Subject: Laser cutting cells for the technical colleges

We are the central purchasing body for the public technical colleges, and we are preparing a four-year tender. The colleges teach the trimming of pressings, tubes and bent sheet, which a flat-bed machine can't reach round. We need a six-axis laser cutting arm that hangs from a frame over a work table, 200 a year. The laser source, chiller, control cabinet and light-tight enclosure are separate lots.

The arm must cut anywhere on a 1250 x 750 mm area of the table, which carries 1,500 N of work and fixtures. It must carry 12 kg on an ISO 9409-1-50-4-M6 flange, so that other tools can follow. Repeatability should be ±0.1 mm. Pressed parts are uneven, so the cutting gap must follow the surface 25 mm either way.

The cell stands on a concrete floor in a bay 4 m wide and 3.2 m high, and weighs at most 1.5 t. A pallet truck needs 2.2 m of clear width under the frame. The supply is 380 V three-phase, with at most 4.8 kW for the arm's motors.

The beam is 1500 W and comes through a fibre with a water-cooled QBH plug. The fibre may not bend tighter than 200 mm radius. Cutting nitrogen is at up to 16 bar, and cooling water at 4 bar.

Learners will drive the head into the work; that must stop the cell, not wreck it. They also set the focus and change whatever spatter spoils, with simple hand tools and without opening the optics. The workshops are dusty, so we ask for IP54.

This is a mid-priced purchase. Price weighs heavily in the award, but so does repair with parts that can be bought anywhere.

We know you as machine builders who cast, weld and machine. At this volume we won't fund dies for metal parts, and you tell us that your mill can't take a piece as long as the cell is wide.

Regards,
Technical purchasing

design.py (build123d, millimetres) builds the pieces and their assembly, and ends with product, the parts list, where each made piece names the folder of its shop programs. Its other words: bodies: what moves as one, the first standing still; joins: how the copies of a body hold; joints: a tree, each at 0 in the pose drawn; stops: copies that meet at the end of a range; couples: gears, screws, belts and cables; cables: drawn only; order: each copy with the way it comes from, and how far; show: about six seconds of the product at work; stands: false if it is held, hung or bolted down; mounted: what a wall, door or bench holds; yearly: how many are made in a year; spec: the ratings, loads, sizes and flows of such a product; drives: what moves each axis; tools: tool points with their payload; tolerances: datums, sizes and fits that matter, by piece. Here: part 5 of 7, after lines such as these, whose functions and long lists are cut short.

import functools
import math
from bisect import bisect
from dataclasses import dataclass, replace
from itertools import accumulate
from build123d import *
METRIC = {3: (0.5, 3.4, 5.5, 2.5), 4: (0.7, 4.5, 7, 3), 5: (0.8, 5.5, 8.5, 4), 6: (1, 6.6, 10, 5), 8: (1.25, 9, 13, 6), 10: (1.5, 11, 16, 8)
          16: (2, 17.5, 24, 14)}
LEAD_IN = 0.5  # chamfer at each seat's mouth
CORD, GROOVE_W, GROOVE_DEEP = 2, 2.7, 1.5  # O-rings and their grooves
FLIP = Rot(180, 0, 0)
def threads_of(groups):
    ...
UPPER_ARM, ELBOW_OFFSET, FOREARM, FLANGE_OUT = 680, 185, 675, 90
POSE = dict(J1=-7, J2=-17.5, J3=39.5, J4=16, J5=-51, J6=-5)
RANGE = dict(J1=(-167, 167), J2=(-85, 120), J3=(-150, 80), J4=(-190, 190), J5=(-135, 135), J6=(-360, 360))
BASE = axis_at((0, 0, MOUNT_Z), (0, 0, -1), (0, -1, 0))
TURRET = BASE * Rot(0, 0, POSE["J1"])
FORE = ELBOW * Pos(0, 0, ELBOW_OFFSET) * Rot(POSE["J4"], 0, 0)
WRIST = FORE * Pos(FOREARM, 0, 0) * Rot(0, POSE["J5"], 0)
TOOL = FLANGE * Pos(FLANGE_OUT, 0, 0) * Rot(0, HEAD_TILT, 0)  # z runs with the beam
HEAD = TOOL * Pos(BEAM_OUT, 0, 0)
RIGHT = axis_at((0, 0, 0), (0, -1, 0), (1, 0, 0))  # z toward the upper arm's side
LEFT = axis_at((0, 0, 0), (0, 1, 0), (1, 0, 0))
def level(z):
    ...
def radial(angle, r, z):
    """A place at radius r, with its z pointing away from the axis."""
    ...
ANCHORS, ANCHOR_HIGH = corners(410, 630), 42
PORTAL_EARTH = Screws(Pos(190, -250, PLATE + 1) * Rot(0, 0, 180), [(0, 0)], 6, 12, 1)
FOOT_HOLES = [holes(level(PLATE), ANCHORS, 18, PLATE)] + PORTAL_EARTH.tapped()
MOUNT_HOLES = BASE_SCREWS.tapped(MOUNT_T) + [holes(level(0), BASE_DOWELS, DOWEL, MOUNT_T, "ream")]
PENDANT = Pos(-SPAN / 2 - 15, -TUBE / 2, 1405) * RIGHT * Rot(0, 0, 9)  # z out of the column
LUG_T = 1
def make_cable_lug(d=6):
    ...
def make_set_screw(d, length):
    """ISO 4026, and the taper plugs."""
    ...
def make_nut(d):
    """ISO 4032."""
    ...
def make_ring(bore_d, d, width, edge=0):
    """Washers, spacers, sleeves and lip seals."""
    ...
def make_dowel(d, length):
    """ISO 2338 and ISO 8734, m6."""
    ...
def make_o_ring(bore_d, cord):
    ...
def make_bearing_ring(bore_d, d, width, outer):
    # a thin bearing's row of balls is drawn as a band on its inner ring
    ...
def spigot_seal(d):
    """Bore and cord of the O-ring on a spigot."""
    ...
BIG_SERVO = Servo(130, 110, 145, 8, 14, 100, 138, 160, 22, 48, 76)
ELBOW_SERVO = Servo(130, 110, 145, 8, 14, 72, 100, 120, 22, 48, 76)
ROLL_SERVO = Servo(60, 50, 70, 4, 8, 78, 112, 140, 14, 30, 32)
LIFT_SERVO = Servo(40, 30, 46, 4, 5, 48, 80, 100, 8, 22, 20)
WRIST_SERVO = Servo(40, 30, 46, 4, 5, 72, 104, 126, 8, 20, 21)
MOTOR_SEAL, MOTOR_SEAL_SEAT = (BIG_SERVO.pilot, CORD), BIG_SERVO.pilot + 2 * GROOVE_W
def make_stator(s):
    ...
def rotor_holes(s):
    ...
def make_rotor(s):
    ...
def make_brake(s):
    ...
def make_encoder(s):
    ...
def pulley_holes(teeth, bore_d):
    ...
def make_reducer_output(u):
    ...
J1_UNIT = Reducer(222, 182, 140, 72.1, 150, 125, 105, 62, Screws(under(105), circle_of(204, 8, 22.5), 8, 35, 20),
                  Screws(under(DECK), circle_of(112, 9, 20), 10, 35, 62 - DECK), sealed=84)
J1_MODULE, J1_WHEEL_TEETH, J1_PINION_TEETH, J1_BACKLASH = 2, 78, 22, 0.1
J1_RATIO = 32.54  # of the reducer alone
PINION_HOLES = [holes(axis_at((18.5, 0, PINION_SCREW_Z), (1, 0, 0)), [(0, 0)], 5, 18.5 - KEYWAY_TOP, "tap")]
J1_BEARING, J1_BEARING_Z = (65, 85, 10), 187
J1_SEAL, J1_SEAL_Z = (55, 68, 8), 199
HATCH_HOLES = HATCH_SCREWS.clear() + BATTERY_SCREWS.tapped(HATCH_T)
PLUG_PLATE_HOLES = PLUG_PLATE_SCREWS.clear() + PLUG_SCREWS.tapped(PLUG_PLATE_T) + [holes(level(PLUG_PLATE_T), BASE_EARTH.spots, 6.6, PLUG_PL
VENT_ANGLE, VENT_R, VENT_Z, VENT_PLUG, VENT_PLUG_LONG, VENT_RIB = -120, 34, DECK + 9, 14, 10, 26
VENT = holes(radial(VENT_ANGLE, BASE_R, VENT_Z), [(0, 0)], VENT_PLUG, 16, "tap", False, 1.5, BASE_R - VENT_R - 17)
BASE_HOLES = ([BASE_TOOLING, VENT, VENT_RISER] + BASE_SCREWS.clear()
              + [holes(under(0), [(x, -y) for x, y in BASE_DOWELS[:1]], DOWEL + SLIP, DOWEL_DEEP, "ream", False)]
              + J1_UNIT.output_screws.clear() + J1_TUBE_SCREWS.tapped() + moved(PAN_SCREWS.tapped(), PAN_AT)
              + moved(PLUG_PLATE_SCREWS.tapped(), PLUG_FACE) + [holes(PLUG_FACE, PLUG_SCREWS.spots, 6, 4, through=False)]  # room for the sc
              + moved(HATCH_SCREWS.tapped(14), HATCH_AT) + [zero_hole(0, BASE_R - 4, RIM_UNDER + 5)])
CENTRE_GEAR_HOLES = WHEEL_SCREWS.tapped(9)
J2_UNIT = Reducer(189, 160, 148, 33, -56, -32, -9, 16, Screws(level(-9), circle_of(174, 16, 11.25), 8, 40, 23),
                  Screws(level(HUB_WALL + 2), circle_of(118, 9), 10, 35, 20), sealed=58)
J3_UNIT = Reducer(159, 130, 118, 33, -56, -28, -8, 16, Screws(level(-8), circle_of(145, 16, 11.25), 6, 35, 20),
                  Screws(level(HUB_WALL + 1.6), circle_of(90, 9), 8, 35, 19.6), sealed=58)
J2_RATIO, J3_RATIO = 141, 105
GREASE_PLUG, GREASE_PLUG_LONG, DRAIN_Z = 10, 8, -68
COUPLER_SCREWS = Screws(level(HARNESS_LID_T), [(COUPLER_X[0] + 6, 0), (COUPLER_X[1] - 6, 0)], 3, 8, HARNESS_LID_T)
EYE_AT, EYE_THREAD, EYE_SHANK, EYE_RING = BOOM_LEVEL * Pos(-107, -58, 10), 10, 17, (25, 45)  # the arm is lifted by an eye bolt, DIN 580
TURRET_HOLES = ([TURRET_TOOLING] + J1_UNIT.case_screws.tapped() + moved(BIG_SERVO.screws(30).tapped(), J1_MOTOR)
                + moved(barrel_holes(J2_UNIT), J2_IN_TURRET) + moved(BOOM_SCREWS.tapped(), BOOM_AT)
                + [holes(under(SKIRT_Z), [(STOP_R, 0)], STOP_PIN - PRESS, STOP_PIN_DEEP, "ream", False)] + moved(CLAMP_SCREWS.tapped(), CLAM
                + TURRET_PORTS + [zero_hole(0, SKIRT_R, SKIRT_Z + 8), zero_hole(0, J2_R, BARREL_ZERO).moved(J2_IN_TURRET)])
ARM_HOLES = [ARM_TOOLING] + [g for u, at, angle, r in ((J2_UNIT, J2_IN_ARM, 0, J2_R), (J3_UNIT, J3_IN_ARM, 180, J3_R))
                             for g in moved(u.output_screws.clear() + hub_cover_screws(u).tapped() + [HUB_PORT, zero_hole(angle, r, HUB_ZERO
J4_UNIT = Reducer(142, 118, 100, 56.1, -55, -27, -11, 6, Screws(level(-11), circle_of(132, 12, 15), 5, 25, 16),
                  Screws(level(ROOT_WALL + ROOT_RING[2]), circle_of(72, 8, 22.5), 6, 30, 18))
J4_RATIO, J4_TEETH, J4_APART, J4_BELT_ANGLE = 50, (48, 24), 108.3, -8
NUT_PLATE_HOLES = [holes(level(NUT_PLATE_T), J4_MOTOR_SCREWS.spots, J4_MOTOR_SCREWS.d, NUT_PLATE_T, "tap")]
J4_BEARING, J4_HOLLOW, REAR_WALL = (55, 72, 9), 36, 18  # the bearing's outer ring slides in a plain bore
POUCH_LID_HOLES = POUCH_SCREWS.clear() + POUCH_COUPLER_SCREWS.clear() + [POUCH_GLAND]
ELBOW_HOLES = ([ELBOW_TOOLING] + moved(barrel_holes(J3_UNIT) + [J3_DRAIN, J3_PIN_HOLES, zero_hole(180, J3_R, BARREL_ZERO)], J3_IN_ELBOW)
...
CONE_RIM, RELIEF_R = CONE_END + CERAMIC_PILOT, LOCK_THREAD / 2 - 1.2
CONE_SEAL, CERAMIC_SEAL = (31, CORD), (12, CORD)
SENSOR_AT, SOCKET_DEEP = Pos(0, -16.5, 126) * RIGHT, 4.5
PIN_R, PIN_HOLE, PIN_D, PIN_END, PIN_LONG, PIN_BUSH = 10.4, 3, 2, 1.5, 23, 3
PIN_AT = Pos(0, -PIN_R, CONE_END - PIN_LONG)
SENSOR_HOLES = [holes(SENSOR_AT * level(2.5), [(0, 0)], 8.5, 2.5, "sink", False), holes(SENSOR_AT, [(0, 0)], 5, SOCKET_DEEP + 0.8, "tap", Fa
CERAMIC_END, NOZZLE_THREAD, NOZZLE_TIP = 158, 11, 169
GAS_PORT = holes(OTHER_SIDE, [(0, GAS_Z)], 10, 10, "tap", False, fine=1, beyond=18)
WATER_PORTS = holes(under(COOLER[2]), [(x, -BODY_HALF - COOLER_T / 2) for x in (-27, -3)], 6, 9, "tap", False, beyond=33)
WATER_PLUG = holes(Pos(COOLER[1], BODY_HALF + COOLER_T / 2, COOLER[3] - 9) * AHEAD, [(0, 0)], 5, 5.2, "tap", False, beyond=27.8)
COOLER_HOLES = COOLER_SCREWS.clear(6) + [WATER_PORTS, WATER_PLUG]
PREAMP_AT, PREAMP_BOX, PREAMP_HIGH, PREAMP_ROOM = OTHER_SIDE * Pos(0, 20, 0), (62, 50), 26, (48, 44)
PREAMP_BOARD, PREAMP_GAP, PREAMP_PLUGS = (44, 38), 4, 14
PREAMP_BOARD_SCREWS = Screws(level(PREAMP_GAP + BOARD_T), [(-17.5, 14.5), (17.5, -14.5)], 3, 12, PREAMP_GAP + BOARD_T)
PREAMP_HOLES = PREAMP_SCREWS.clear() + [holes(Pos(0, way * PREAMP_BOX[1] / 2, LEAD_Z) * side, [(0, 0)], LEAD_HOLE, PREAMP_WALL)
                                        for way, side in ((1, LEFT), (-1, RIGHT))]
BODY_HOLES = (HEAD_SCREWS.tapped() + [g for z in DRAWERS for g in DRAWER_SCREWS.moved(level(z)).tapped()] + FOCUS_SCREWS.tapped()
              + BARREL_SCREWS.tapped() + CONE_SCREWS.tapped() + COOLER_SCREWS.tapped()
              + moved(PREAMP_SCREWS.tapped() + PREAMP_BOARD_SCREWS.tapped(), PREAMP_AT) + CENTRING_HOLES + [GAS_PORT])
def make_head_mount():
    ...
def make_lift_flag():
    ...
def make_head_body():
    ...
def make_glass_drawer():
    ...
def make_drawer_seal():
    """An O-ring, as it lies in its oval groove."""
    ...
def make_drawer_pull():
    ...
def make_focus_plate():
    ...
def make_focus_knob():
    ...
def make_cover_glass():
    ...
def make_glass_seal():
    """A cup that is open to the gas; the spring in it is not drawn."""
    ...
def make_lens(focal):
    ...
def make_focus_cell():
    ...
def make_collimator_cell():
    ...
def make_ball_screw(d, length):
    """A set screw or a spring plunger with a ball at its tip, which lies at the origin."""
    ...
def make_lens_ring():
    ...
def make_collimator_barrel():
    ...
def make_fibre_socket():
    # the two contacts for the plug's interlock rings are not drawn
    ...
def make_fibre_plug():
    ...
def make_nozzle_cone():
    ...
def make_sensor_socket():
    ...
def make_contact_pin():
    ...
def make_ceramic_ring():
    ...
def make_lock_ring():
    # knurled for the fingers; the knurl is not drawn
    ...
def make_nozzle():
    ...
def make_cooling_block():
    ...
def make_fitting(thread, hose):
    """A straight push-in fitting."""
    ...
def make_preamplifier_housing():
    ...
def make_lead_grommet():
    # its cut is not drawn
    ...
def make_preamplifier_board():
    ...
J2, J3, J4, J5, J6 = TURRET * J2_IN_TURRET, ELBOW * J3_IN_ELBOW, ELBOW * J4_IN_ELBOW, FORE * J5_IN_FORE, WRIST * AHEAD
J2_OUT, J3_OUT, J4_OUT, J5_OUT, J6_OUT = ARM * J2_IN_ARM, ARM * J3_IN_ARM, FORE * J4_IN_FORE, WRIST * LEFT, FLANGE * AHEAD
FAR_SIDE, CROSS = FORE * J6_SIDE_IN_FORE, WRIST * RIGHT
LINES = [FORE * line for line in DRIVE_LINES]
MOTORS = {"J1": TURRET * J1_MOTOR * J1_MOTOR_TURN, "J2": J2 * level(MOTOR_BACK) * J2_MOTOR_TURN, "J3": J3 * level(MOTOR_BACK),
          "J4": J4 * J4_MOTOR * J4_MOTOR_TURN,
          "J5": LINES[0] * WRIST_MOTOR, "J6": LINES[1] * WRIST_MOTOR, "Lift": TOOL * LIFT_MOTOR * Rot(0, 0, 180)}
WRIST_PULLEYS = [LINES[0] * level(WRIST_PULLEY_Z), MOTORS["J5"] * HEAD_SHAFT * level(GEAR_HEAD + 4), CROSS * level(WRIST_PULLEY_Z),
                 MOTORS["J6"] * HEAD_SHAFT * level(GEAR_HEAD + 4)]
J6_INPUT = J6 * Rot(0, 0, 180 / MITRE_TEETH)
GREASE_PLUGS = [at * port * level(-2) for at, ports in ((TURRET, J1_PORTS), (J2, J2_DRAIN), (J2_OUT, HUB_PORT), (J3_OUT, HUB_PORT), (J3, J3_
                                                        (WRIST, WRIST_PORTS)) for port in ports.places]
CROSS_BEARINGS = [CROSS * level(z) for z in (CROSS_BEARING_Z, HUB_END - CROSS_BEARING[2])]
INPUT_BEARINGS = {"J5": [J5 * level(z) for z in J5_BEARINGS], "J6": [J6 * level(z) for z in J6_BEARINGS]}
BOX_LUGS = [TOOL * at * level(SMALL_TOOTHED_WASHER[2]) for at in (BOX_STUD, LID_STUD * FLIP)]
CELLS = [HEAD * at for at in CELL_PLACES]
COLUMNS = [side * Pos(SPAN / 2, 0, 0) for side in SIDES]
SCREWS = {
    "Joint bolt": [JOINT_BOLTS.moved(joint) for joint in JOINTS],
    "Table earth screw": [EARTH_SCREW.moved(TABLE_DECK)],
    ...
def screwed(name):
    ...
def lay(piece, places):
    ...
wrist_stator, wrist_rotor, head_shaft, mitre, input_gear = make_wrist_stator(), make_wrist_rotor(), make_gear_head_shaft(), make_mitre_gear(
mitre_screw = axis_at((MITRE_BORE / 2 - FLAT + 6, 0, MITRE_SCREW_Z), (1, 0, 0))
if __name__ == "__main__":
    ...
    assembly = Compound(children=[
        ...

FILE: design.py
        J5 * make_j5_case(),  # J5 reducer case-1
        *screwed("J5 case screw"),  # J5 case screw
        LINES[0] * make_j5_input(),  # J5 wave generator-1
        *lay(make_bearing_ring(*CROSS_BEARING, False), INPUT_BEARINGS["J5"]),  # J5 input bearing inner ring
        *lay(make_bearing_ring(*CROSS_BEARING, True), INPUT_BEARINGS["J5"]),  # J5 input bearing outer ring
        FAR_SIDE * level(FORK_BEARING_Z) * make_bearing_ring(*FORK_BEARING, True),  # Fork bearing outer ring-1
        FAR_SIDE * make_bearing_keeper(),  # Bearing keeper-1
        *screwed("Keeper screw"),  # Keeper screw
        FORE * LEFT * level(CHEEK_FACE) * make_left_cover(),  # Left forearm cover-1
        FORE * RIGHT * level(CHEEK_FACE) * make_right_cover(),  # Right forearm cover-1
        *screwed("Forearm cover screw"),  # Forearm cover screw

        WRIST * make_wrist(),  # Wrist-1
        J5_OUT * make_reducer_output(J5_UNIT),  # J5 reducer output-1
        J5_OUT * level(J5_UNIT.face_seal_z) * make_o_ring(J5_UNIT.sealed, CORD),  # J5 O-ring-1
        J5_OUT * level(WRIST_FLOOR - PRESSURE_RING[2]) * make_pressure_ring(),  # Pressure ring-1
        *screwed("J5 output screw"),  # J5 output screw
        CROSS * make_wrist_hub(),  # Wrist hub-1
        CROSS * level(HUB_SEAL_Z) * make_o_ring(*spigot_seal(WRIST_BORE)),  # Hub O-ring-1
        CROSS * level(WRIST_FLOOR + LEAD_IN) * make_ring(CROSS_SEAL[0] - 0.3, CROSS_SEAL[1] + 0.15, CROSS_SEAL[2], 0.3),  # Cross lip seal-1
        *screwed("Wrist hub screw"),  # Wrist hub screw
        FAR_SIDE * level(FORK_BEARING_Z) * make_bearing_ring(*FORK_BEARING, False),  # Fork bearing inner ring-1
        *lay(make_bearing_ring(*CROSS_BEARING, True), CROSS_BEARINGS),  # Cross bearing outer ring
        *lay(make_bearing_ring(*CROSS_BEARING, False), CROSS_BEARINGS),  # Cross bearing inner ring
        CROSS * make_cross_shaft(),  # Cross shaft-1
        *lay(mitre, [CROSS, J6_INPUT]),  # Mitre gear
        *lay(make_ring(SHIM[0] + 0.05, *SHIM[1:]), [at * level(MITRE_BACK) for at in (CROSS, J6_INPUT)]),  # Mitre shim
        *lay(make_set_screw(4, 6), [CROSS * mitre_screw, J6_INPUT * mitre_screw]),  # Short set screw
        J6_INPUT * make_j6_input(),  # J6 wave generator-1
        *lay(make_bearing_ring(*CROSS_BEARING, False), INPUT_BEARINGS["J6"]),  # J6 input bearing inner ring
        *lay(make_bearing_ring(*CROSS_BEARING, True), INPUT_BEARINGS["J6"]),  # J6 input bearing outer ring
        J6 * make_j6_case(),  # J6 reducer case-1
        J6 * level(J6_UNIT.seal_z) * make_o_ring(*spigot_seal(J6_UNIT.spigot)),  # J6 O-ring-1
        *screwed("J6 case screw"),  # J6 case screw
        J6_OUT * make_reducer_output(J6_UNIT),  # J6 reducer output-1
        J6_OUT * make_tool_flange(),  # Tool flange-1
        *screwed("J6 output screw"),  # J6 output screw

        J6_OUT * Pos(*TOOL_PIN, FLANGE_OUT - 7) * make_dowel(6, 12),  # Flange dowel-1
        J6_OUT * make_adapter_plate(),  # Adapter plate-1
        *screwed("Adapter screw"),  # Adapter screw
        J6_OUT * make_collision_mount(),  # Collision mount-1
        *screwed("Collision mount screw"),  # Collision mount screw
        J6_OUT * make_collision_stem(),  # Collision stem-1
        *lay(make_dowel(5, 14), [J6_OUT * Pos(*pin, STEM_END - 7.2) for pin in STEM_PINS]),  # Stem dowel
        TOOL * make_head_bracket(),  # Head bracket-1
        *screwed("Stem screw"),  # Stem screw
        TOOL * HOSE_GLAND.places[0] * make_hose_gland(),  # Hose gland-1
        TOOL * HOSE_GLAND.places[0] * make_hose_seal(),  # Hose seal-1
        *lay(make_ring(*SMALL_TOOTHED_WASHER), [TOOL * at for at in (BOX_STUD, BOX_EARTH.at * FLIP, LID_EARTH.at * FLIP, LID_STUD * FLIP)]),  # Small toothed washer
        *lay(make_cable_lug(4), BOX_LUGS),  # Small earth lug
        *screwed("Box earth screw"),  # Box earth screw
        *screwed("Lid earth screw"),  # Lid earth screw
        BOX_LUGS[1] * level(LUG_T) * make_nut(4),  # Lid earth nut-1
        TOOL * TERMINALS_AT * make_terminal_strip(),  # Terminal strip-1
        *screwed("Terminal screw"),  # Terminal screw
        TOOL * LID_AT * make_bracket_lid(),  # Bracket lid-1
        TOOL * LID_AT * Pos(*LID_PORT, LID_T) * make_entry_plate(),  # Lid grommet-1
        *screwed("Lid screw"),  # Lid screw
        TOOL * make_lift_rail(),  # Lift rail-1
        TOOL * RAIL_EARTH.at * level(-1) * make_cable_lug(),  # Earth lug-3
        *screwed("Rail earth screw"),  # Rail earth screw
        COLUMNS[0] * PORTAL_EARTH.at * level(-1) * make_cable_lug(),  # Earth lug-4
        *screwed("Portal earth screw"),  # Portal earth screw
        *screwed("Rail screw"),  # Rail screw
        TOOL * SCREW_AXIS * make_lift_screw(),  # Lift ball screw-1
        TOOL * SCREW_AXIS * COUPLING_SCREW * make_set_screw(4, 6),  # Coupling set screw-1
        TOOL * make_lift_block(),  # Lift block-1
        TOOL * make_lift_cover(),  # Lift cover-1
        MOTORS["Lift"] * make_stator(LIFT_SERVO),  # Lift motor stator-1
        TOOL * LIFT_MOTOR * make_rotor(LIFT_SERVO),  # Lift motor rotor-1
        MOTORS["Lift"] * make_brake(LIFT_SERVO),  # Lift motor brake-1
        MOTORS["Lift"] * make_encoder(LIFT_SERVO),  # Lift motor encoder-1
        *screwed("Lift motor screw"),  # Lift motor screw
        *lay(make_limit_switch(), [s.at for s in SCREWS["Switch screw"]]),  # Limit switch
        *screwed("Switch screw"),  # Switch screw
        HEAD * make_head_mount(),  # Head mount-1
        *screwed("Head mount screw"),  # Head mount screw
        HEAD * make_lift_flag(),  # Lift flag-1
        *screwed("Flag screw"),  # Flag screw
        HEAD * make_head_body(),  # Head body-1
        *screwed("Head screw"),  # Head screw
        CELLS[0] * make_focus_cell(),  # Focus cell-1
        CELLS[0] * make_lens(FOCUS_F),  # Focusing lens-1
        CELLS[1] * make_collimator_cell(),  # Collimator cell-1
        CELLS[1] * make_lens(COLLIMATOR_F),  # Collimating lens-1
        *lay(make_lens_ring(), CELLS),  # Lens ring
        *lay(make_ball_screw(4, CENTRING_LONG), [HEAD * at for at in CENTRING_SCREWS]),  # Centring screw
        HEAD * PLUNGER * make_ball_screw(5, PLUNGER_LONG),  # Spring plunger-1
        HEAD * FOCUS_AT * make_focus_plate(),  # Focus plate-1
        *screwed("Focus plate screw"),  # Focus plate screw
        *lay(make_o_ring(*WIPER), [HEAD * level(z) for z in WIPERS]),  # Cell wiper
        HEAD * radial(0, CELL_R - STUD_DEEP + STUD_LONG, FOCUS_Z) * make_set_screw(KNOB, STUD_LONG),  # Focus stud-1
        HEAD * FOCUS_AT * level(FOCUS_T) * make_ring(4.3, 9, 0.8),  # Focus washer-1
        HEAD * FOCUS_AT * level(FOCUS_T + 0.8) * make_focus_knob(),  # Focus knob-1
        *lay(make_glass_drawer(), [HEAD * at for at in DRAWER_PLACES]),  # Glass drawer
        *lay(make_drawer_pull(), [HEAD * at * PULL.at for at in DRAWER_PLACES]),  # Drawer pull
        *lay(make_drawer_seal(), [HEAD * at for at in DRAWER_PLACES]),  # Drawer seal
        *lay(make_cover_glass(), [HEAD * at * level(GLASS_FLOOR) for at in DRAWER_PLACES]),  # Cover glass
        *lay(make_glass_seal(), [HEAD * at * level(GLASS_FLOOR + GLASS[1]) for at in DRAWER_PLACES]),  # Glass seal
        *screwed("Drawer screw"),  # Drawer screw
        HEAD * make_collimator_barrel(),  # Collimator barrel-1
        *screwed("Barrel screw"),  # Barrel screw
        HEAD * make_fibre_socket(),  # Fibre socket-1
        HEAD * level(SOCKET_TOP) * make_ring(*COLLAR, LEAD_IN),  # Locking collar-1
        HEAD * level(DUST_SEAL_Z) * make_o_ring(QBH_BORE + GROOVE_DEEP - CORD, CORD),  # Dust seal-1
        HEAD * make_fibre_plug(),  # Fibre plug-1
        HEAD * make_nozzle_cone(),  # Nozzle cone-1
        *screwed("Cone screw"),  # Cone screw
        HEAD * level(BODY_Z[1] - SEAL_GAP / 2) * make_o_ring(*CONE_SEAL),  # Cone seal-1
        HEAD * SENSOR_AT * make_sensor_socket(),  # Sensor socket-1
        HEAD * PIN_AT * make_contact_pin(),  # Contact pin-1
        *lay(make_ring(PIN_END, PIN_HOLE + 0.02, PIN_BUSH), [HEAD * PIN_AT * level(z) for z in (0, PIN_LONG - PIN_BUSH - 1)]),  # Contact bush
        HEAD * level(CONE_END - SEAL_GAP / 2) * make_o_ring(*CERAMIC_SEAL),  # Ceramic seal-1
        HEAD * make_ceramic_ring(),  # Ceramic ring-1
        HEAD * make_lock_ring(),  # Lock ring-1
        HEAD * make_nozzle(),  # Nozzle-1
        HEAD * GAS_PORT.places[0] * make_fitting(10, 8),  # Gas fitting-1
        HEAD * make_cooling_block(),  # Cooling block-1
        *screwed("Cooling block screw"),  # Cooling block screw
        *lay(make_fitting(6, 8), [HEAD * port for port in WATER_PORTS.places]),  # Water fitting
        HEAD * WATER_PLUG.places[0] * make_set_screw(5, 4),  # Water plug-1
        *lay(make_ring(3.2, 6, PREAMP_GAP), [HEAD * PREAMP_AT * Pos(*spot) for spot in PREAMP_BOARD_SCREWS.spots]),  # Preamplifier spacer
        HEAD * PREAMP_AT * level(PREAMP_GAP) * make_preamplifier_board(),  # Preamplifier board-1
        *screwed("Preamplifier board screw"),  # Preamplifier board screw
        HEAD * PREAMP_AT * make_preamplifier_housing(),  # Preamplifier housing-1
        *lay(make_lead_grommet(), [HEAD * PREAMP_AT * g.places[0] for g in PREAMP_HOLES[1:]]),  # Lead grommet
        *screwed("Preamplifier screw"),  # Preamplifier screw
    ])


# ---------------------------------------------------------------- the product
STEEL, ALU, CAST_ALU, IRON = "mild steel S235", "aluminium 6061-T6", "aluminium A356", "ductile iron"
PORTAL_BLUE, ARM_BLUE, BLACK, WHITE = "#0a3fe0 paint", "#0c86f5 paint", "#1c1c20 paint", "white paint"


def made(material, finish, *names, **more):
    return {name: {"folder": name.lower().replace(" ", "_"), "material": material, "finish": finish, **more} for name in names}


def bought(what, finish, grams, material="steel", **more):
    return {"bought": what, "finish": finish, "material": material, "grams": grams, **more}


def thread(male, d, pitch, z0, z1):
    return {"male": male, "d": d, "pitch": pitch, "from": [0, 0, z0], "to": [0, 0, z1]}


def servo(name, what, s, grams, cap="black plastic", tapped=()):
    return {f"{name} stator": bought(what, "black paint", grams[0], threads=threads_of(tapped)),
            f"{name} rotor": bought(what, "steel", grams[1], threads=threads_of(rotor_holes(s))),
            f"{name} brake": bought(what, "black paint", grams[2]), f"{name} encoder": bought(what, cap, grams[3], "aluminium")}


def o_ring(bore_d, cord, rubber="NBR"):
    return {"bought": f"ORING {bore_d:g}x{cord:g}", "material": f"rubber {rubber}"}


def bearing(name, what, grams):
    return {f"{name} {part} ring": bought(what, "steel", grams / 2) for part in ("inner", "outer")}


# The reducers have these types' ratios, ratings, masses and bores
J1_REDUCER = "hollow cycloidal reducer RV-50C, 32.54:1, with main bearings"
J2_REDUCER = "cycloidal reducer RV-80N, 141:1, with main bearings"
J3_REDUCER = "cycloidal reducer RV-42N, 105:1, with main bearings"
J4_REDUCER = "hollow strain wave reducer SHG-32-50, with crossed roller bearing"
J5_REDUCER = "sealed strain wave reducer unit, size 20, 100:1, with crossed roller bearing, and input shaft on two ball bearings"
J6_REDUCER = "sealed strain wave reducer unit, size 17, 50:1, with crossed roller bearing, and input shaft on two ball bearings"
WRIST_DRIVE = "AC servo motor 150 W 0.48 N m, 6500 rpm at most, brake 0.5 N m, absolute encoder, with bevel gearbox 1:1"
LIFT_STAGE = "ball screw stage with cover, lead 5 mm, profile rail size 20"
LOCKED = " with thread lock"
# The earth screws, and those at the battery and the optics, go in dry.
DRY_SCREWS = [name for name in SCREWS if "earth" in name] + ["Hatch screw", "Battery board screw", "Drawer screw"]
BRIGHT_SCREWS = ["Grommet plate screw", "Drawer screw", "Box earth screw", "Lid earth screw"]
REDUCER_SCREWS = [name for name in SCREWS if name.endswith(("case screw", "carrier screw", "output screw"))]
PENDANT_UNIT = "teach pendant 24 V with touch screen, key switch, emergency stop button and three-position enabling switch"
BALANCER = "spring balancer, 1.5 to 3 kg, with rope and hook"
COLLISION_MOUNT = "collision mount with sprung seat and 24 V trip switch"
RECEIVER = "QBH receiver M30x1.5, with bayonet, locking collar, dust seal and interlock contacts"
CONTACT = "spring contact pin 2 x 23, bare, on two PTFE bushes"
HOSE_FITTING = "hose gland M25 for a hose of 24, with strain relief for a cable of 10, IP65"
HEAVY_PLUG = "heavy-duty plug with bulkhead housing, keyed, size 16B, "

PIECES = {
    **made(STEEL, PORTAL_BLUE, "Column", "Foot plate", "Foot gusset", "Knee plate", "Joint plate", "Beam", "Beam cap", "Beam rib", "Mount rib",
           "Mount plate", "Cable tray", "Pendant peg"),
    **made(STEEL, BLACK, "Table leg", "Long rail", "Short rail"),
    **made(STEEL, "#77716f paint", "Table top"),
    **made(STEEL, WHITE, "Boom plate", "Boom bar"), **made("structural steel S355", WHITE, "Boom rod"),
    **made(IRON, ARM_BLUE, "Base", "Turret"),
    **made(CAST_ALU, ARM_BLUE, "Upper arm", "Elbow", "Forearm", "Wrist", "Belt cover", "Left forearm cover", "Right forearm cover"),
    **made(STEEL, ARM_BLUE, "Connector plate", "Shoulder cover", "Elbow cover", "Harness lid", "Pouch lid"),
    **made(STEEL, "blackened steel", "Battery hatch", "Grommet plate"),
    **made(STEEL, "zinc steel", "Harness plate", "Motor plate", "Nut plate", "Bearing keeper", "Lift flag"),
    **made("structural steel S355", "steel", "Pressure ring"), **made("structural steel S355", "blackened steel", "Root ring"),
    **made("steel C45", "steel", "J1 cable tube", "Drive tube", "Wrist hub", "Cross shaft"),
    **made("alloy steel 42CrMo4", "steel", "J1 wheel", "J1 pinion"),
    **made("stainless steel 303", "stainless steel", "Tool flange", "Nozzle cone", "Lock ring"),
    **made("PA12", "#0c86f5 plastic", "Cable guide"), **made("PA12", "white plastic", "Tube shield", "Lead guard"),
    **made("PA6", "white plastic", "Harness pan", "Harness reel"),
    **made(ALU, "aluminium", "Adapter plate", "Head bracket", "Head body", "Cooling block", "Preamplifier housing"),
    **made("aluminium 5052-H32", "aluminium", "Bracket lid"),
    **made(ALU, "black anodised aluminium", "Head mount", "Collimator barrel", "Focus cell", "Collimator cell"),
    **made(ALU, "red anodised aluminium", "Glass drawer", "Focus plate"),
    **made("brass C360", "brass", "Lens ring"),
    **made("copper", "chrome", "Nozzle"),
    **made("FR4", "green", "Battery board", "Preamplifier board"),
    **{name: {"bought": f"ISO{10642 if s.flush else 4762} M{s.d}x{s.length}" + " 12.9" * (name in REDUCER_SCREWS) + LOCKED * (name not in DRY_SCREWS),
              "finish": "zinc steel" if name in BRIGHT_SCREWS else "blackened steel"} for name, (s, *_) in SCREWS.items()},
    "Joint washer": {"bought": "ISO7089 M16", "finish": "blackened steel"}, "Joint nut": {"bought": "ISO4032 M16", "finish": "blackened steel"},
    "Anchor washer": {"bought": "ISO7089 M16"}, "Anchor nut": {"bought": "ISO4032 M16"}, "Earth nut": {"bought": "ISO4032 M6"},
    "Anchor": bought("bonded anchor stud M16", "zinc steel", 66, threads=[thread(True, 16, 2, ANCHOR_HIGH, 0)]),
    "Base dowel": {"bought": "ISO2338 12x30"}, "J1 stop pin": bought("hardened dowel pin ISO 8734, 20 m6 x 40", "steel", 98),
    "J3 stop pin": bought("hardened dowel pin ISO 8734, 20 m6 x 55", "steel", 135),
    "Eye bolt": bought("lifting eye bolt DIN 580 M10, 230 kg", "zinc steel", 110, threads=[thread(True, EYE_THREAD, METRIC[EYE_THREAD][0], 0, -EYE_SHANK)]),
    "Toothed washer": bought("serrated lock washer DIN 6798 A, M6", "zinc steel", 0.4),
    "Root dowel": {"bought": "ISO2338 8x20"}, "Flange dowel": {"bought": "ISO2338 6x12"}, "Stem dowel": {"bought": "ISO2338 5x14"},
    "Pinion set screw": {"bought": "ISO4026 M5x5" + LOCKED}, "Set screw": {"bought": "ISO4026 M4x8" + LOCKED},
    "Short set screw": {"bought": "ISO4026 M4x6" + LOCKED}, "Coupling set screw": {"bought": "ISO4026 M4x6" + LOCKED},
    "Centring screw": bought("fine adjusting screw M4x0.5 x 16, with ball tip", "stainless steel", 1.3, "stainless steel 303",
                             threads=[thread(True, 4, CENTRING_PITCH, BALL_R, CENTRING_LONG)]),
    "Spring plunger": bought("spring plunger M5 x 14, with ball, 2.3 stroke, 6 to 20 N", "stainless steel", 1.5, "stainless steel 303",
                             threads=[thread(True, 5, METRIC[5][0], BALL_R, PLUNGER_LONG)]),
    "Water plug": {"bought": "ISO4026 M5x4 with thread sealant", "finish": "stainless steel", "material": "stainless steel 316"},
    **{f"{j} O-ring": o_ring(*spigot_seal(d))
       for j, d in (("J1", J1_UNIT.spigot), ("J2", J2_UNIT.spigot), ("J3", J3_UNIT.spigot), ("J4", J4_UNIT.spigot), ("J6", J6_UNIT.spigot),
                    ("J1 tube", J1_SEAL[0]), ("Hub", WRIST_BORE))},
    "Motor O-ring": o_ring(*MOTOR_SEAL),
    "J1 carrier O-ring": o_ring(J1_UNIT.sealed, CORD), "Carrier O-ring": o_ring(J2_UNIT.sealed, CORD), "J5 O-ring": o_ring(J5_UNIT.sealed, CORD),
    "Grease plug": bought("taper plug DIN 906 M10x1, with sealant", "blackened steel", 4, threads=[thread(True, GREASE_PLUG, 1, 0, -GREASE_PLUG_LONG)]),
    "Vent plug": bought("taper plug DIN 906 M14x1.5, with sealant", "blackened steel", 10, threads=[thread(True, VENT_PLUG, VENT.pitch, 0, -VENT_PLUG_LONG)]),
    "J2 carrier washer": {"bought": "ISO7089 M10"}, "J3 carrier washer": {"bought": "ISO7089 M8"},
    "Focus washer": {"bought": "ISO7089 M4", "finish": "stainless steel"}, "Focus stud": {"bought": "ISO4026 M4x30" + LOCKED, "finish": "stainless steel"},

    "Teach pendant": bought(PENDANT_UNIT, "#26282c plastic", 1050, "ABS"), "Pendant screen": bought(PENDANT_UNIT, "#a8dcec plastic", 120, "glass"),
    "Emergency stop button": bought(PENDANT_UNIT, "red plastic", 25, "PA6"), "Key switch": bought(PENDANT_UNIT, "chrome", 7, "zinc"),
    "Enabling switch": bought(PENDANT_UNIT, "black rubber", 10, "PA6"),
    "Earth lug": bought("ring cable lug M6, 6 mm2", "tin", 3, "copper"), "Small earth lug": bought("ring cable lug M4, 1.5 mm2", "tin", 1, "copper"),
    "Small toothed washer": bought("serrated lock washer DIN 6798 A, M4", "zinc steel", 0.14), "Lid earth nut": {"bought": "ISO4032 M4"},
    "Base plug": bought(HEAVY_PLUG + "40 poles and earth, 500 V 16 A", "light grey paint", 560, "aluminium"),
    "Signal plug": bought(HEAVY_PLUG + "72 poles and earth, 250 V 10 A", "light grey paint", 540, "aluminium"),
    "Harness coupler": bought("harness coupler with keyed plugs, 400 V, 20 A a power contact", "black plastic", 70, "PBT-GF30",
                              threads=threads_of(COUPLER_SCREWS.tapped())),
    "Battery board spacer": bought("spacer 3.2 x 6 x 5", "brass", 0.9, "brass"), "Preamplifier spacer": bought("spacer 3.2 x 6 x 4", "brass", 0.7, "brass"),
    **servo("Main motor", "AC servo motor 1.5 kW 7.2 N m, 4000 rpm at most, brake 10 N m, absolute encoder", BIG_SERVO, (4300, 1700, 1400, 350)),
    **servo("J3 motor", "AC servo motor 1 kW 4.8 N m, 3000 rpm at most, brake 6 N m, absolute encoder", ELBOW_SERVO, (3200, 1200, 1100, 330)),
    **servo("J4 motor", "AC servo motor 400 W 1.27 N m, 6000 rpm at most, brake 1.5 N m, absolute encoder", ROLL_SERVO, (850, 330, 380, 90)),
    **servo("Wrist motor", WRIST_DRIVE, WRIST_SERVO, (620, 150, 170, 50), tapped=GEAR_HEAD_HOLES),
    "Gear head shaft": bought(WRIST_DRIVE, "steel", 30),
    **servo("Lift motor", "AC servo motor 100 W 0.32 N m, 6000 rpm at most, brake 0.35 N m, absolute encoder", LIFT_SERVO, (270, 100, 160, 45),
            "aluminium"),
    "J1 reducer case": bought(J1_REDUCER, "blackened steel", 6200),
    "J1 reducer carrier": bought(J1_REDUCER, "steel", 7700, threads=threads_of(J1_UNIT.output_screws.tapped())),
    "J1 centre gear": bought(J1_REDUCER, "steel", 900, threads=threads_of(CENTRE_GEAR_HOLES)),
    "J2 reducer case": bought(J2_REDUCER, "blackened steel", 2300),
    "J2 reducer carrier": bought(J2_REDUCER, "steel", 7000, threads=threads_of(J2_UNIT.output_screws.tapped())),
    "J2 input gear": bought(J2_REDUCER, "steel", 340),
    "J3 reducer case": bought(J3_REDUCER, "blackened steel", 1600),
    "J3 reducer carrier": bought(J3_REDUCER, "steel", 4700, threads=threads_of(J3_UNIT.output_screws.tapped())),
    "J3 input gear": bought(J3_REDUCER, "steel", 340),
    "J4 reducer case": bought(J4_REDUCER, "blackened steel", 1700),
    "J4 reducer output": bought(J4_REDUCER, "steel", 2100, threads=threads_of(J4_UNIT.output_screws.tapped())),
    "J4 wave generator": bought(J4_REDUCER, "steel", 600, threads=threads_of(J4_INPUT_HOLES)),
    "J5 reducer case": bought(J5_REDUCER, "blackened steel", 520),
    "J5 reducer output": bought(J5_REDUCER, "steel", 380, threads=threads_of(J5_UNIT.output_screws.tapped())),
    "J5 wave generator": bought(J5_REDUCER, "steel", 90), **bearing("J5 input bearing", J5_REDUCER, 5),
    "J6 reducer case": bought(J6_REDUCER, "blackened steel", 360),
    "J6 reducer output": bought(J6_REDUCER, "steel", 260, threads=threads_of(J6_UNIT.output_screws.tapped())),
    "J6 wave generator": bought(J6_REDUCER, "steel", 60), **bearing("J6 input bearing", J6_REDUCER, 5),
    **bearing("J1 bearing", "sealed ball bearing 6813 C3", 130), **bearing("J4 bearing", "sealed ball bearing 6811 C3", 84),
    **bearing("Fork bearing", "sealed ball bearing 6812 C3", 104), **bearing("Cross bearing", "sealed ball bearing 6800 C3", 5),
    "J1 lip seal": bought("radial shaft seal 55 x 68 x 8", "black rubber", 18, "rubber NBR"),
    "Turret seal": bought("rubber lip strip 5 x 8.5, 750 long, glued into a ring", "black rubber", 30, "rubber NBR"),
    "Cross lip seal": bought("radial shaft seal 12 x 19 x 4", "black rubber", 1, "rubber FKM"),
    "J1 buffer": bought("urethane buffer sleeve 20 x 34 x 12", "black rubber", 9, "TPU"),
    "J2 buffer": bought("urethane buffer sleeve 40 x 56 x 36", "black rubber", 55, "TPU"),
    "J3 buffer": bought("urethane buffer sleeve 20 x 34 x 27", "black rubber", 20, "TPU"),
    "Conduit gland": bought("swivel conduit gland M25", "grey plastic", 16, "PA6", threads=[thread(True, 25, 1.5, 0, -9)]),
    "Hose gland": bought(HOSE_FITTING, "black plastic", 13, "PA6", threads=[thread(True, 25, 1.5, 0, -9)]),
    "Hose seal": bought(HOSE_FITTING, "black rubber", 9, "rubber NBR"),
    "Grommet": bought("split strain relief grommet 25, for four leads and a wall of 4", "black rubber", 4.5, "rubber NBR"),
    "Cheek grommet": bought("split strain relief grommet 20, for two leads and a wall of 6", "black rubber", 4, "rubber NBR"),
    "Guide grommet": bought("split strain relief grommet 20, for four leads and a wall of 4", "black rubber", 3, "rubber NBR"),
    "Blanking plug": bought("blanking plug 8, for a wall of 6", "#0c86f5 plastic", 0.5, "TPE"),
    "Lid grommet": bought("split cable entry grommet 32 for seven leads, with strain relief, IP65", "black rubber", 8, "rubber NBR"),
    "Harness bush": bought("split strain relief grommet 34, for six cables, with a brim of 48", "black rubber", 17, "rubber NBR"),
    "Lead grommet": bought("split strain relief grommet 12, for a lead of 4", "black rubber", 0.9, "rubber NBR"),
    "Spring balancer": bought(BALANCER, "#f5cf1e plastic", 610, "ABS"), "Balancer hook": bought(BALANCER, "zinc steel", 7),
    "J4 pulley": bought("toothed pulley 5M, 48 teeth", "aluminium", 85, "aluminium", threads=threads_of(pulley_holes(J4_TEETH[0], J4_BEARING[0]))),
    "J4 motor pulley": bought("toothed pulley 5M, 24 teeth", "aluminium", 35, "aluminium", threads=threads_of(pulley_holes(J4_TEETH[1], ROLL_SERVO.shaft))),
    "Wrist pulley": bought("toothed pulley 5M, 20 teeth", "aluminium", 24, "aluminium", threads=threads_of(pulley_holes(WRIST_TEETH, WRIST_SHAFT))),
    "J4 belt": bought("toothed belt HTD 5M, 400 long, 9 wide", "black rubber", 14, "rubber CR"),
    "Wrist belt": bought("toothed belt HTD 5M, 450 long, 9 wide", "black rubber", 16, "rubber CR"),
    "Mitre gear": bought("hardened spiral mitre gear, module 1.5, 20 teeth, run in NLGI 00 gear grease", "steel", 45, threads=threads_of(MITRE_HOLES)),
    "Mitre shim": bought("shim DIN 988 8 x 14, chosen from 0.3 to 0.7", "steel", 0.4),
    "Collision mount": bought(COLLISION_MOUNT, "aluminium", 200, "aluminium"),
    "Collision stem": bought(COLLISION_MOUNT, "aluminium", 120, "aluminium", threads=threads_of(CRASH_HOLES)),
    "Lift rail": bought(LIFT_STAGE, "blackened steel", 780, threads=threads_of(RAIL_HOLES)),
    "Lift block": bought(LIFT_STAGE, "steel", 260, threads=threads_of(BLOCK_SCREWS.tapped())), "Lift cover": bought(LIFT_STAGE, "blackened steel", 16),
    "Lift ball screw": bought(LIFT_STAGE, "steel", 80, threads=threads_of(COUPLING_HOLES)),
    "Terminal strip": bought("terminal strip with keyed plugs, 30 ways, 400 V 10 A", "grey plastic", 28, "PA6"),
    "Limit switch": bought("inductive limit switch 24 V", "red plastic", 8, "PBT-GF30"),
    "Focusing lens": bought(f"fused silica lens 30, f {FOCUS_F}", "clear", 10, "glass"),
    "Collimating lens": bought(f"fused silica lens 30, f {COLLIMATOR_F}", "clear", 10, "glass"),
    "Cover glass": bought("fused silica window 27.9 x 4.1", "clear", 5.5, "glass"),
    "Glass seal": bought("spring-energised PTFE face seal 24 x 28 x 3.2", "white plastic", 0.9, "PTFE", flexible=True),
    "Cone seal": o_ring(*CONE_SEAL, "FKM"), "Ceramic seal": o_ring(*CERAMIC_SEAL, "FKM"), "Cell wiper": o_ring(*WIPER, "FKM"),
    "Drawer seal": bought("O-ring 35 x 1", "black rubber", 0.16, "rubber FKM"),
    "Sensor socket": bought("triaxial socket M5x0.5, with sprung centre contact", "gold", 2, "brass", threads=[thread(True, 5, 0.5, 0, -SOCKET_DEEP)]),
    "Contact pin": bought(CONTACT, "gold", 0.5, "brass"), "Contact bush": bought(CONTACT, "white plastic", 0.04, "PTFE"),
    "Focus knob": bought("knurled thumb nut M4, 20 x 6", "stainless steel", 14, "stainless steel 303", threads=[thread(False, KNOB, METRIC[KNOB][0], 0, 6)]),
    "Drawer pull": bought("knurled knob with stud M3x6", "stainless steel", 2.4, "stainless steel 303",
                          threads=[thread(True, PULL.d, METRIC[PULL.d][0], 0, -PULL.length)]),
    "Fibre socket": bought(RECEIVER, "stainless steel", 270, "stainless steel 303",
                           threads=[thread(True, SOCKET_THREAD, 1.5, BARREL_TOP + 11, BARREL_TOP + 3)]),
    "Locking collar": bought(RECEIVER, "stainless steel", 29, "stainless steel 303"), "Dust seal": bought(RECEIVER, "black rubber", 0.3, "rubber FKM"),
    "Fibre plug": bought("water-cooled QBH plug of the laser's fibre, 1500 W", "stainless steel", 230, "stainless steel 304"),
    "Ceramic ring": bought("ceramic nozzle holder M11, with contact ring", "white plastic", 18, "alumina",
                           threads=[thread(False, NOZZLE_THREAD, 1, CERAMIC_END, CONE_END)]),
    "Gas fitting": bought("push-in fitting M10x1 with sealing ring, hose 8, 20 bar", "brass", 12, "brass", threads=[thread(True, 10, 1, 0, -6)]),
    "Water fitting": bought("push-in fitting M6 with sealing ring, hose 8", "nickel", 7, "brass", threads=[thread(True, 6, 1, 0, -6)]),
}
TAPPED = {"Foot plate": FOOT_HOLES, "Mount plate": MOUNT_HOLES, "Nut plate": NUT_PLATE_HOLES, "Base": BASE_HOLES, "Connector plate": PLUG_PLATE_HOLES,
          "Battery hatch": HATCH_HOLES, "J1 pinion": PINION_HOLES, "Turret": TURRET_HOLES, "Upper arm": ARM_HOLES, "Elbow": ELBOW_HOLES,
          "Pouch lid": POUCH_LID_HOLES, "Forearm": FORE_HOLES, "Glass drawer": DRAWER_HOLES,
          "Wrist": WRIST_HOLES, "Tool flange": TOOL_FLANGE_HOLES, "Adapter plate": ADAPTER_HOLES, "Head bracket": BRACKET_HOLES,
          "Head body": BODY_HOLES, "Cooling block": COOLER_HOLES,
          "Head mount": HEAD_MOUNT_HOLES, "Focus cell": FOCUS_CELL_HOLES, "Nozzle cone": SENSOR_HOLES}
TURNED_THREADS = {**dict.fromkeys(("Focus cell", "Collimator cell"), thread(False, CELL_THREAD, 1, CELL_MOUTH, LENS_T + 2)),
                  "Lens ring": thread(True, CELL_THREAD, 1, RING_END, LENS_T + 3),
                  "Collimator barrel": thread(False, SOCKET_THREAD, 1.5, BARREL_TOP, BARREL_TOP + 14),
                  "Nozzle cone": thread(True, LOCK_THREAD, 1.5, CONE_RIM, CONE_END - 8),
                  "Lock ring": thread(False, LOCK_THREAD, 1.5, CONE_END - 7, CONE_RIM + 2),
                  "Nozzle": thread(True, NOZZLE_THREAD, 1, CERAMIC_END - 7, CERAMIC_END - 2)}
for name, groups in TAPPED.items():
    PIECES[name]["threads"] = threads_of(groups)
for name, turned_thread in TURNED_THREADS.items():
    PIECES[name].setdefault("threads", []).append(turned_thread)


def some(name, first, last):
    return [f"{name}-{k}" for k in range(first, last + 1)]


def copies(*names):
    """A copy's name stands for itself, a screw's for its whole pattern, and any other for its one copy."""
    return [c for n in names for c in (some(n, 1, sum(len(s.spots) for s in SCREWS[n])) if n in SCREWS else [n] if n[-1].isdigit() else [n + "-1"])]


def pattern(name, k):
    """The copies of a screw's k-th pattern."""
    first = 1 + sum(len(s.spots) for s in SCREWS[name][:k])
    return some(name, first, first + len(SCREWS[name][k].spots) - 1)


def input_rings(joint, *parts):
    return [f"{joint} input bearing {part} ring-{k}" for part in parts for k in (1, 2)]


def motor(name, k=1, parts=("stator", "brake", "encoder")):
    return [f"{name} {part}-{k}" for part in parts]


def whole_motor(name, k=1):
    return motor(name, k, ("stator", "rotor", "brake", "encoder"))


BODIES = {
    "frame": copies("Beam"),
    "turret": copies("Turret", "Eye bolt", "J1 reducer case", "J1 case screw", "J1 O-ring", "J1 bearing outer ring", "J1 lip seal", "J1 stop pin", "J1 buffer",
                     "Harness plate", "Harness reel", "Harness bush", "Harness plate screw", "Conduit gland-1", *some("Grease plug", 1, 3), *motor("Main motor"),
                     *motor("Main motor", 2), "Motor O-ring-1", "Motor O-ring-2",
                     "Turret seal", "J1 motor screw", "J2 motor screw", "J2 reducer case", "J2 O-ring", "J2 case screw", "Boom plate", "Boom screw", "Boom bar",
                     "Boom rod", "Spring balancer", *some("J2 buffer", 1, 2), "Harness lid", "Harness lid screw", "Harness coupler-1", "Coupler screw"),
    "balancer hook": copies("Balancer hook"),
    "J1 input": copies("J1 centre gear", "J1 wheel", "J1 wheel screw", "J1 bearing inner ring"),
    "J1 rotor": copies("Main motor rotor-1", "J1 pinion", "Pinion set screw"),
    "J2 rotor": copies("Main motor rotor-2", "J2 input gear", "J2 input screw"),
    "upper arm": copies("Upper arm", "J2 reducer carrier", "J2 carrier screw", "J3 reducer carrier", "J3 carrier screw",
                        *some("J2 carrier washer", 1, 9), *some("J3 carrier washer", 1, 9), *some("Carrier O-ring", 1, 2), *some("Grease plug", 4, 5),
                        "Shoulder cover", "Elbow cover", "Hub cover screw"),
    "elbow": copies("Elbow", "J3 reducer case", "J3 O-ring", "J3 case screw", *motor("J3 motor"), "Motor O-ring-3", "J3 motor screw", "Grease plug-6",
                    "Grommet", "Conduit gland-2", *motor("J4 motor"), "Nut plate", "J4 motor screw", "J4 reducer case", "J4 case screw",
                    "J4 bearing outer ring", "J4 belt", "Belt cover", "Belt cover screw", *some("J3 stop pin", 1, 2), *some("J3 buffer", 1, 2),
                    "Pouch lid", "Pouch lid screw", "Harness coupler-2", "Pouch coupler screw", "Grommet plate", "Grommet plate screw",
                    "J4 O-ring", "Tube shield", "Lead guard", "Guard screw"),
    "J3 rotor": copies("J3 motor rotor", "J3 input gear", "J3 input screw"),
    "J4 input": copies("J4 wave generator", "Drive tube", "Drive tube screw", "J4 bearing inner ring", "J4 pulley", "Short set screw-1"),
    "J4 rotor": copies("J4 motor rotor", "J4 motor pulley", "Set screw-1"),
    "forearm": copies("Forearm", "J4 reducer output", "Root dowel", "Root ring", "J4 output screw", "Cable guide", "Guide screw", *some("Cheek grommet", 1, 2),
                      *some("Blanking plug", 1, 4), *motor("Wrist motor"), *motor("Wrist motor", 2), *some("Motor plate", 1, 2), "Motor plate screw", "Gear head screw",
                      "Guide grommet", *some("Wrist belt", 1, 2), "J5 input bearing outer ring-1",
                      "J5 reducer case", "J5 case screw", "Fork bearing outer ring", "Bearing keeper", "Keeper screw", "Left forearm cover",
                      "Right forearm cover", "Forearm cover screw"),
    "J5 input": copies("J5 wave generator", *input_rings("J5", "inner"), "Wrist pulley-1", "Set screw-2"),
    "J5 gear head": copies("Gear head shaft-1", "Wrist pulley-2", "Set screw-3"),
    "J5 rotor": copies("Wrist motor rotor-1"),
    "J6 gear head": copies("Gear head shaft-2", "Wrist pulley-4", "Set screw-5"),
    "J6 rotor": copies("Wrist motor rotor-2"),
    "wrist": copies("Wrist", "J5 reducer output", "J5 output screw", "Wrist hub", "Wrist hub screw", "Fork bearing inner ring",
                    *some("Cross bearing outer ring", 1, 2), "J6 reducer case", "J6 case screw", "J5 input bearing outer ring-2", "J5 O-ring",
                    "Pressure ring", "Hub O-ring", "Cross lip seal", "J6 input bearing outer ring-1", "J6 O-ring", *some("Grease plug", 7, 8)),
    "cross shaft": copies("Cross shaft", *some("Cross bearing inner ring", 1, 2), "Mitre gear-1", "Mitre shim-1", "Short set screw-2", "Wrist pulley-3",
                          "Set screw-4"),
    "J6 input": copies("J6 wave generator", *input_rings("J6", "inner"), "Mitre gear-2", "Mitre shim-2", "Short set screw-3"),
    "flange": copies("J6 reducer output", "J6 input bearing outer ring-2", "Tool flange", "J6 output screw", "Flange dowel", "Adapter plate",
                     "Adapter screw", "Collision mount", "Collision mount screw"),
    "tool": copies("Collision stem", *some("Stem dowel", 1, 2), "Head bracket", "Stem screw", "Hose gland", "Hose seal", "Terminal strip", "Terminal screw",
                   *some("Small toothed washer", 1, 4), *some("Small earth lug", 1, 2), "Box earth screw", "Lid earth screw", "Lid earth nut",
                   "Bracket lid", "Lid grommet", "Lid screw", "Lift rail", "Lift cover", "Rail screw", "Earth lug-3", "Rail earth screw",
                   *motor("Lift motor"), "Lift motor screw", *some("Limit switch", 1, 2), "Switch screw"),
    "lift rotor": copies("Lift motor rotor", "Lift ball screw", "Coupling set screw"),
    "head": copies("Lift block", "Head mount", "Head mount screw", "Lift flag", "Flag screw", "Head body", "Head screw", "Collimator cell",
                   "Collimating lens", "Lens ring-2", *some("Centring screw", 1, 2), "Spring plunger", "Focus plate", "Focus plate screw",
                   *some("Glass drawer", 1, 2), *some("Drawer pull", 1, 2), *some("Drawer seal", 1, 2), *some("Cell wiper", 1, 2),
                   *some("Contact bush", 1, 2),
                   *some("Cover glass", 1, 2), *some("Glass seal", 1, 2), "Drawer screw", "Collimator barrel", "Barrel screw", "Fibre socket",
                   "Locking collar", "Dust seal", "Fibre plug", "Nozzle cone", "Cone screw", "Cone seal", "Sensor socket", "Contact pin",
                   "Ceramic seal", "Ceramic ring", "Lock ring", "Nozzle",
                   "Gas fitting", "Cooling block", "Cooling block screw", *some("Water fitting", 1, 2), "Water plug",
                   *some("Preamplifier spacer", 1, 2), "Preamplifier board", "Preamplifier board screw", "Preamplifier housing",
                   *some("Lead grommet", 1, 2), "Preamplifier screw"),
    "focusing lens": copies("Focus cell", "Focusing lens", "Lens ring-1", "Focus stud", "Focus knob", "Focus washer"),
}


def joined(how, piece, *others):
    return [[copies(piece)[0], other, how] for other in copies(*others)]


# The welds are MIG fillets. Covers, lids and the base's flange get a bead of liquid gasket
# Each thin bearing is warmed onto its shaft, and is free to slide in its H7 seat.
JOINS = [
    *[j for k in (1, 2) for j in joined("weld", f"Column-{k}", f"Foot plate-{k}", f"Joint plate-{k}", *some("Foot gusset", 4 * k - 3, 4 * k),
                                        *some("Knee plate", 2 * k - 1, 2 * k))
      + joined("weld", f"Foot plate-{k}", *some("Foot gusset", 4 * k - 3, 4 * k))
      + joined("weld", f"Joint plate-{k}", *some("Knee plate", 2 * k - 1, 2 * k))
      + joined("weld", f"Joint plate-{k + 2}", *some("Beam rib", 6 * k - 5, 6 * k))],
    *joined("weld", "Beam", *some("Joint plate", 3, 4), *some("Beam cap", 1, 2), *some("Beam rib", 1, 12), *some("Mount rib", 1, 4), "Mount plate",
            *some("Cable tray", 1, 2)),
    *joined("weld", "Mount plate", *some("Mount rib", 1, 4)), *joined("weld", "Column-1", *some("Pendant peg", 1, 2)),
    *joined("rests", "Teach pendant", *some("Pendant peg", 1, 2)),
    *[j for leg, (long, short) in enumerate(((1, 1), (1, 2), (2, 2), (2, 1)), 1)
      for j in joined("weld", f"Table leg-{leg}", "Table top", f"Long rail-{long}", f"Long rail-{long + 2}", f"Short rail-{short}",
                      f"Short rail-{short + 2}")],
    *joined("weld", "Table top", *some("Long rail", 1, 2), *some("Short rail", 1, 2), *some("Short rail", 5, 7)),
    *[j for k in (1, 2) for j in joined("weld", f"Long rail-{k}", *some("Short rail", 5, 7))],
    *joined("weld", "Boom bar", "Boom plate", "Boom rod"), *joined("linked", "Spring balancer", "Boom rod"),
    *joined("press", "Mount plate", *some("Base dowel", 1, 2)), *joined("press", "Turret", "J1 lip seal", "Turret seal", "J1 stop pin", *some("J2 buffer", 1, 2)),
    *joined("press", "J1 stop pin", "J1 buffer"), *joined("press", "Harness reel", "Harness bush"),
    *joined("press", "J1 centre gear", "J1 bearing inner ring"),
    *joined("press", "Elbow", *some("J3 stop pin", 1, 2)), *joined("press", "Drive tube", "J4 bearing inner ring"),
    *[j for k in (1, 2) for j in joined("press", f"J3 stop pin-{k}", f"J3 buffer-{k}") + joined("press", f"Glass drawer-{k}", f"Glass seal-{k}")],
    *joined("press", "Wrist hub", "Fork bearing inner ring", "Cross lip seal"),
    *joined("press", "Cross shaft", *some("Cross bearing inner ring", 1, 2)),
    *joined("press", "J4 reducer output", "Root dowel"), *joined("press", "Tool flange", "Flange dowel"),
    *joined("press", "Head bracket", *some("Stem dowel", 1, 2)),
    *joined("press", "Nozzle cone", *some("Contact bush", 1, 2)), *joined("press", "Bracket lid", "Lid grommet"),
    *joined("press", "Grommet plate", "Grommet"), *joined("press", "Forearm", *some("Cheek grommet", 1, 2)),
    *joined("press", "Cable guide", "Guide grommet"),
]

X, Y, Z = (1, 0, 0), (0, 1, 0), (0, 0, 1)


def spot(frame, point=(0, 0, 0)):
    return [round(v, 4) for v in (frame * Pos(*point)).position]


def heading(frame, way=Z):
    return [round(v, 7) for v in ((frame * Pos(*way)).position - frame.position).normalized()]


def hinge(name, on, moves, frame, way=Z):
    limits = {"range": [end - POSE[name] for end in RANGE[name]]} if name in RANGE else {}
    return {"name": name, "type": "hinge", "on": on, "moves": moves, "at": spot(frame), "axis": heading(frame, way), **limits}


def shaft(name, on, frame):
    return hinge(name, on, name, frame)


# J1 to J3 have buffered hard stops just beyond their ranges. 2400 of the process bundle hang free between tray and head: the table's far corner takes
# 2200, and J1 at its stops up to 2300, with 730 of the balancer's rope paid out. For the fibre's sake the controller holds J4 to -90 to 90 and J6 to
# -135 to 90, and shortens the head's reach as J1 turns on from -45, to 1500 at -90 and 1000 at the stop. For the columns' sake it also holds elbow,
# forearm and head within 1200 to either side of J1, and within 900 above the shoulder.
JOINT_LIST = [
    hinge("J1", "frame", "turret", BASE * level(J1_UNIT.seat)), hinge("J2", "turret", "upper arm", J2 * level(J2_UNIT.seat), (0, 0, -1)),
    hinge("J3", "upper arm", "elbow", J3 * level(J3_UNIT.seat), (0, 0, -1)),
    hinge("J4", "elbow", "forearm", J4 * level(J4_UNIT.seat)), hinge("J5", "forearm", "wrist", J5),
    hinge("J6", "wrist", "flange", J6 * level(J6_UNIT.seat)),
    {"name": "crash", "type": "ball", "on": "flange", "moves": "tool", "at": spot(J6_OUT, (0, 0, CRASH_CENTRE)), "axis": heading(J6_OUT),
     "range": {"tilt": [-CRASH_TILT, CRASH_TILT], "lean": [-CRASH_TILT, CRASH_TILT], "turn": [-CRASH_TILT, CRASH_TILT]},
     "holds_by": copies("Collision mount", "Collision stem")},
    {"name": "balancer", "type": "cord", "on": "turret", "moves": "balancer hook", "at": spot(TURRET * ROPE_AT), "axis": heading(TURRET),
     "range": [0, ROPE_TRAVEL], "holds_by": copies("Spring balancer", "Balancer hook")},
    {"name": "lift", "type": "slide", "on": "tool", "moves": "head", "at": spot(TOOL * SCREW_AXIS, (0, 0, BLOCK_Z)), "axis": heading(TOOL),
     "range": [-LIFT_TRAVEL / 2, LIFT_TRAVEL / 2]},
    {"name": "focus", "type": "slide", "on": "head", "moves": "focusing lens", "at": spot(HEAD, (0, 0, FOCUS_Z)), "axis": heading(HEAD),
     "range": [-FOCUS_TRAVEL / 2, FOCUS_TRAVEL / 2], "holds_by": copies("Focus washer", "Focus plate")},
    shaft("J1 input", "turret", TURRET * level(J1_BEARING_Z)), shaft("J1 rotor", "turret", MOTORS["J1"]), shaft("J2 rotor", "turret", MOTORS["J2"]),
    shaft("J3 rotor", "elbow", MOTORS["J3"]),
    shaft("J4 input", "elbow", J4 * level(J4_UNIT.tail)), shaft("J4 rotor", "elbow", MOTORS["J4"]), shaft("J5 input", "forearm", J5 * level(J5_UNIT.tail)),
    *[shaft(f"{j} {part}", "forearm", MOTORS[j] * at) for j in ("J5", "J6")
      for part, at in (("gear head", HEAD_SHAFT * level(GEAR_HEAD)), ("rotor", Location()))],
    shaft("cross shaft", "wrist", CROSS * level(FORK_BEARING_Z)), shaft("J6 input", "wrist", J6 * level(J6_UNIT.seat)),
    shaft("lift rotor", "tool", MOTORS["Lift"]),
]


def unit(follows, drive, ratio, *between):
    return {"follows": follows, "drive": drive, "ratio": ratio, "between": copies(*between), "unit": True}


COUPLES = [
    unit("J1 input", "J1", -J1_RATIO, "J1 centre gear", "J1 reducer carrier"),
    {"follows": "J1 rotor", "drive": "J1 input", "ratio": J1_WHEEL_TEETH / J1_PINION_TEETH, "between": copies("J1 pinion", "J1 wheel")},
    unit("J2 rotor", "J2", -J2_RATIO, "J2 input gear", "J2 reducer carrier"), unit("J3 rotor", "J3", J3_RATIO, "J3 input gear", "J3 reducer carrier"),
    unit("J4 input", "J4", -J4_RATIO, "J4 wave generator", "J4 reducer output"),
    {"follows": "J4 rotor", "drive": "J4 input", "between": copies("J4 motor pulley", "J4 pulley"), "belt": "J4 belt-1"},
    unit("J5 input", "J5", -J5_RATIO, "J5 wave generator", "J5 reducer output"),
    {"follows": "J5 gear head", "drive": "J5 input", "between": ["Wrist pulley-2", "Wrist pulley-1"], "belt": "Wrist belt-1"},
    unit("J5 rotor", "J5 gear head", -1, "Wrist motor rotor-1", "Gear head shaft-1"),
    unit("J6 input", "J6", -J6_RATIO, "J6 wave generator", "J6 reducer output"),
    {"follows": "cross shaft", "drive": "J6 input", "ratio": -1, "between": ["Mitre gear-1", "Mitre gear-2"]},
    # the cross shaft rides in the wrist, so this belt also turns when J5 does
    {"follows": "J6 gear head", "drive": "cross shaft", "between": ["Wrist pulley-4", "Wrist pulley-3"], "belt": "Wrist belt-2"},
    unit("J6 rotor", "J6 gear head", -1, "Wrist motor rotor-2", "Gear head shaft-2"),
    unit("lift rotor", "lift", -360 / LIFT_LEAD, "Lift ball screw", "Lift block"),
]


def driven(joint, name, k, rated, peak, speed, **more):
    return {"joint": joint, "by": motor(name, k, ("stator", "rotor")), "rated": rated, "peak": peak, "speed": speed, "brake": True, **more}

# Rated: the motor's torque times the ratio, at 80% (cycloidal) or 70% (strain wave), or the reducer's rating where that is less.
DRIVES = [driven("J1", "Main motor", 1, 490, 1225, 169), driven("J2", "Main motor", 2, 784, 1960, 169), driven("J3", "J3 motor", 1, 400, 1020, 169),
          driven("J4", "J4 motor", 1, 88, 265, 301),
          driven("J5", "Wrist motor", 1, 33, 100, 220), driven("J6", "Wrist motor", 2, 16, 44, 743, **{"with": "J5"}),
          driven("lift", "Lift motor", 1, 300, 900, 250)]

WORLD, BACK, DOWNWARD = Location(), (-1, 0, 0), (0, 0, -1)


def put(names, frame=None, way=Z, travel=150, **more):
    names = [n if n[0] == "@" else c for n in ([names] if isinstance(names, str) else names) for c in copies(n)]
    return {"put": names, **({"from": heading(frame, way), "travel": travel} if frame else {}), **more}


def screw_in(name, k=0, travel=None):
    """The k-th pattern of these screws, along their axis."""
    return put(pattern(name, k), SCREWS[name][k].at, Z, travel or SCREWS[name][k].length + 40)


def plug_in(k):
    return put(f"Grease plug-{k}", GREASE_PLUGS[k - 1], Z, 35)


def group(name, *steps):
    return {"group": name, "steps": list(steps)}


def column_weldment(k):
    return group(f"column {k}", put(f"Foot plate-{k}"), put(f"Column-{k}", WORLD, Z, 50), put(some("Foot gusset", 4 * k - 3, 4 * k), WORLD, Z, 2600),
                 put(some("Knee plate", 2 * k - 1, 2 * k), WORLD, Z, 500),
                 put(f"Joint plate-{k}", WORLD, Z, 50), *[put(some("Pendant peg", 1, 2), PENDANT, Z, 40)] * (k == 1))


def geared_motor(j, name, k, seal):
    return group(f"{j} motor", put(whole_motor(name, k)), put(f"Motor O-ring-{seal}", MOTORS[j], Z, 70), put(f"{j} input gear", MOTORS[j], Z, 60),
                 screw_in(f"{j} input screw"))


def pulley_on(k):
    return [put(f"Wrist pulley-{k}", WRIST_PULLEYS[k - 1], Z, 30), put(f"Set screw-{k + 1}", WRIST_PULLEYS[k - 1], X, 20)]
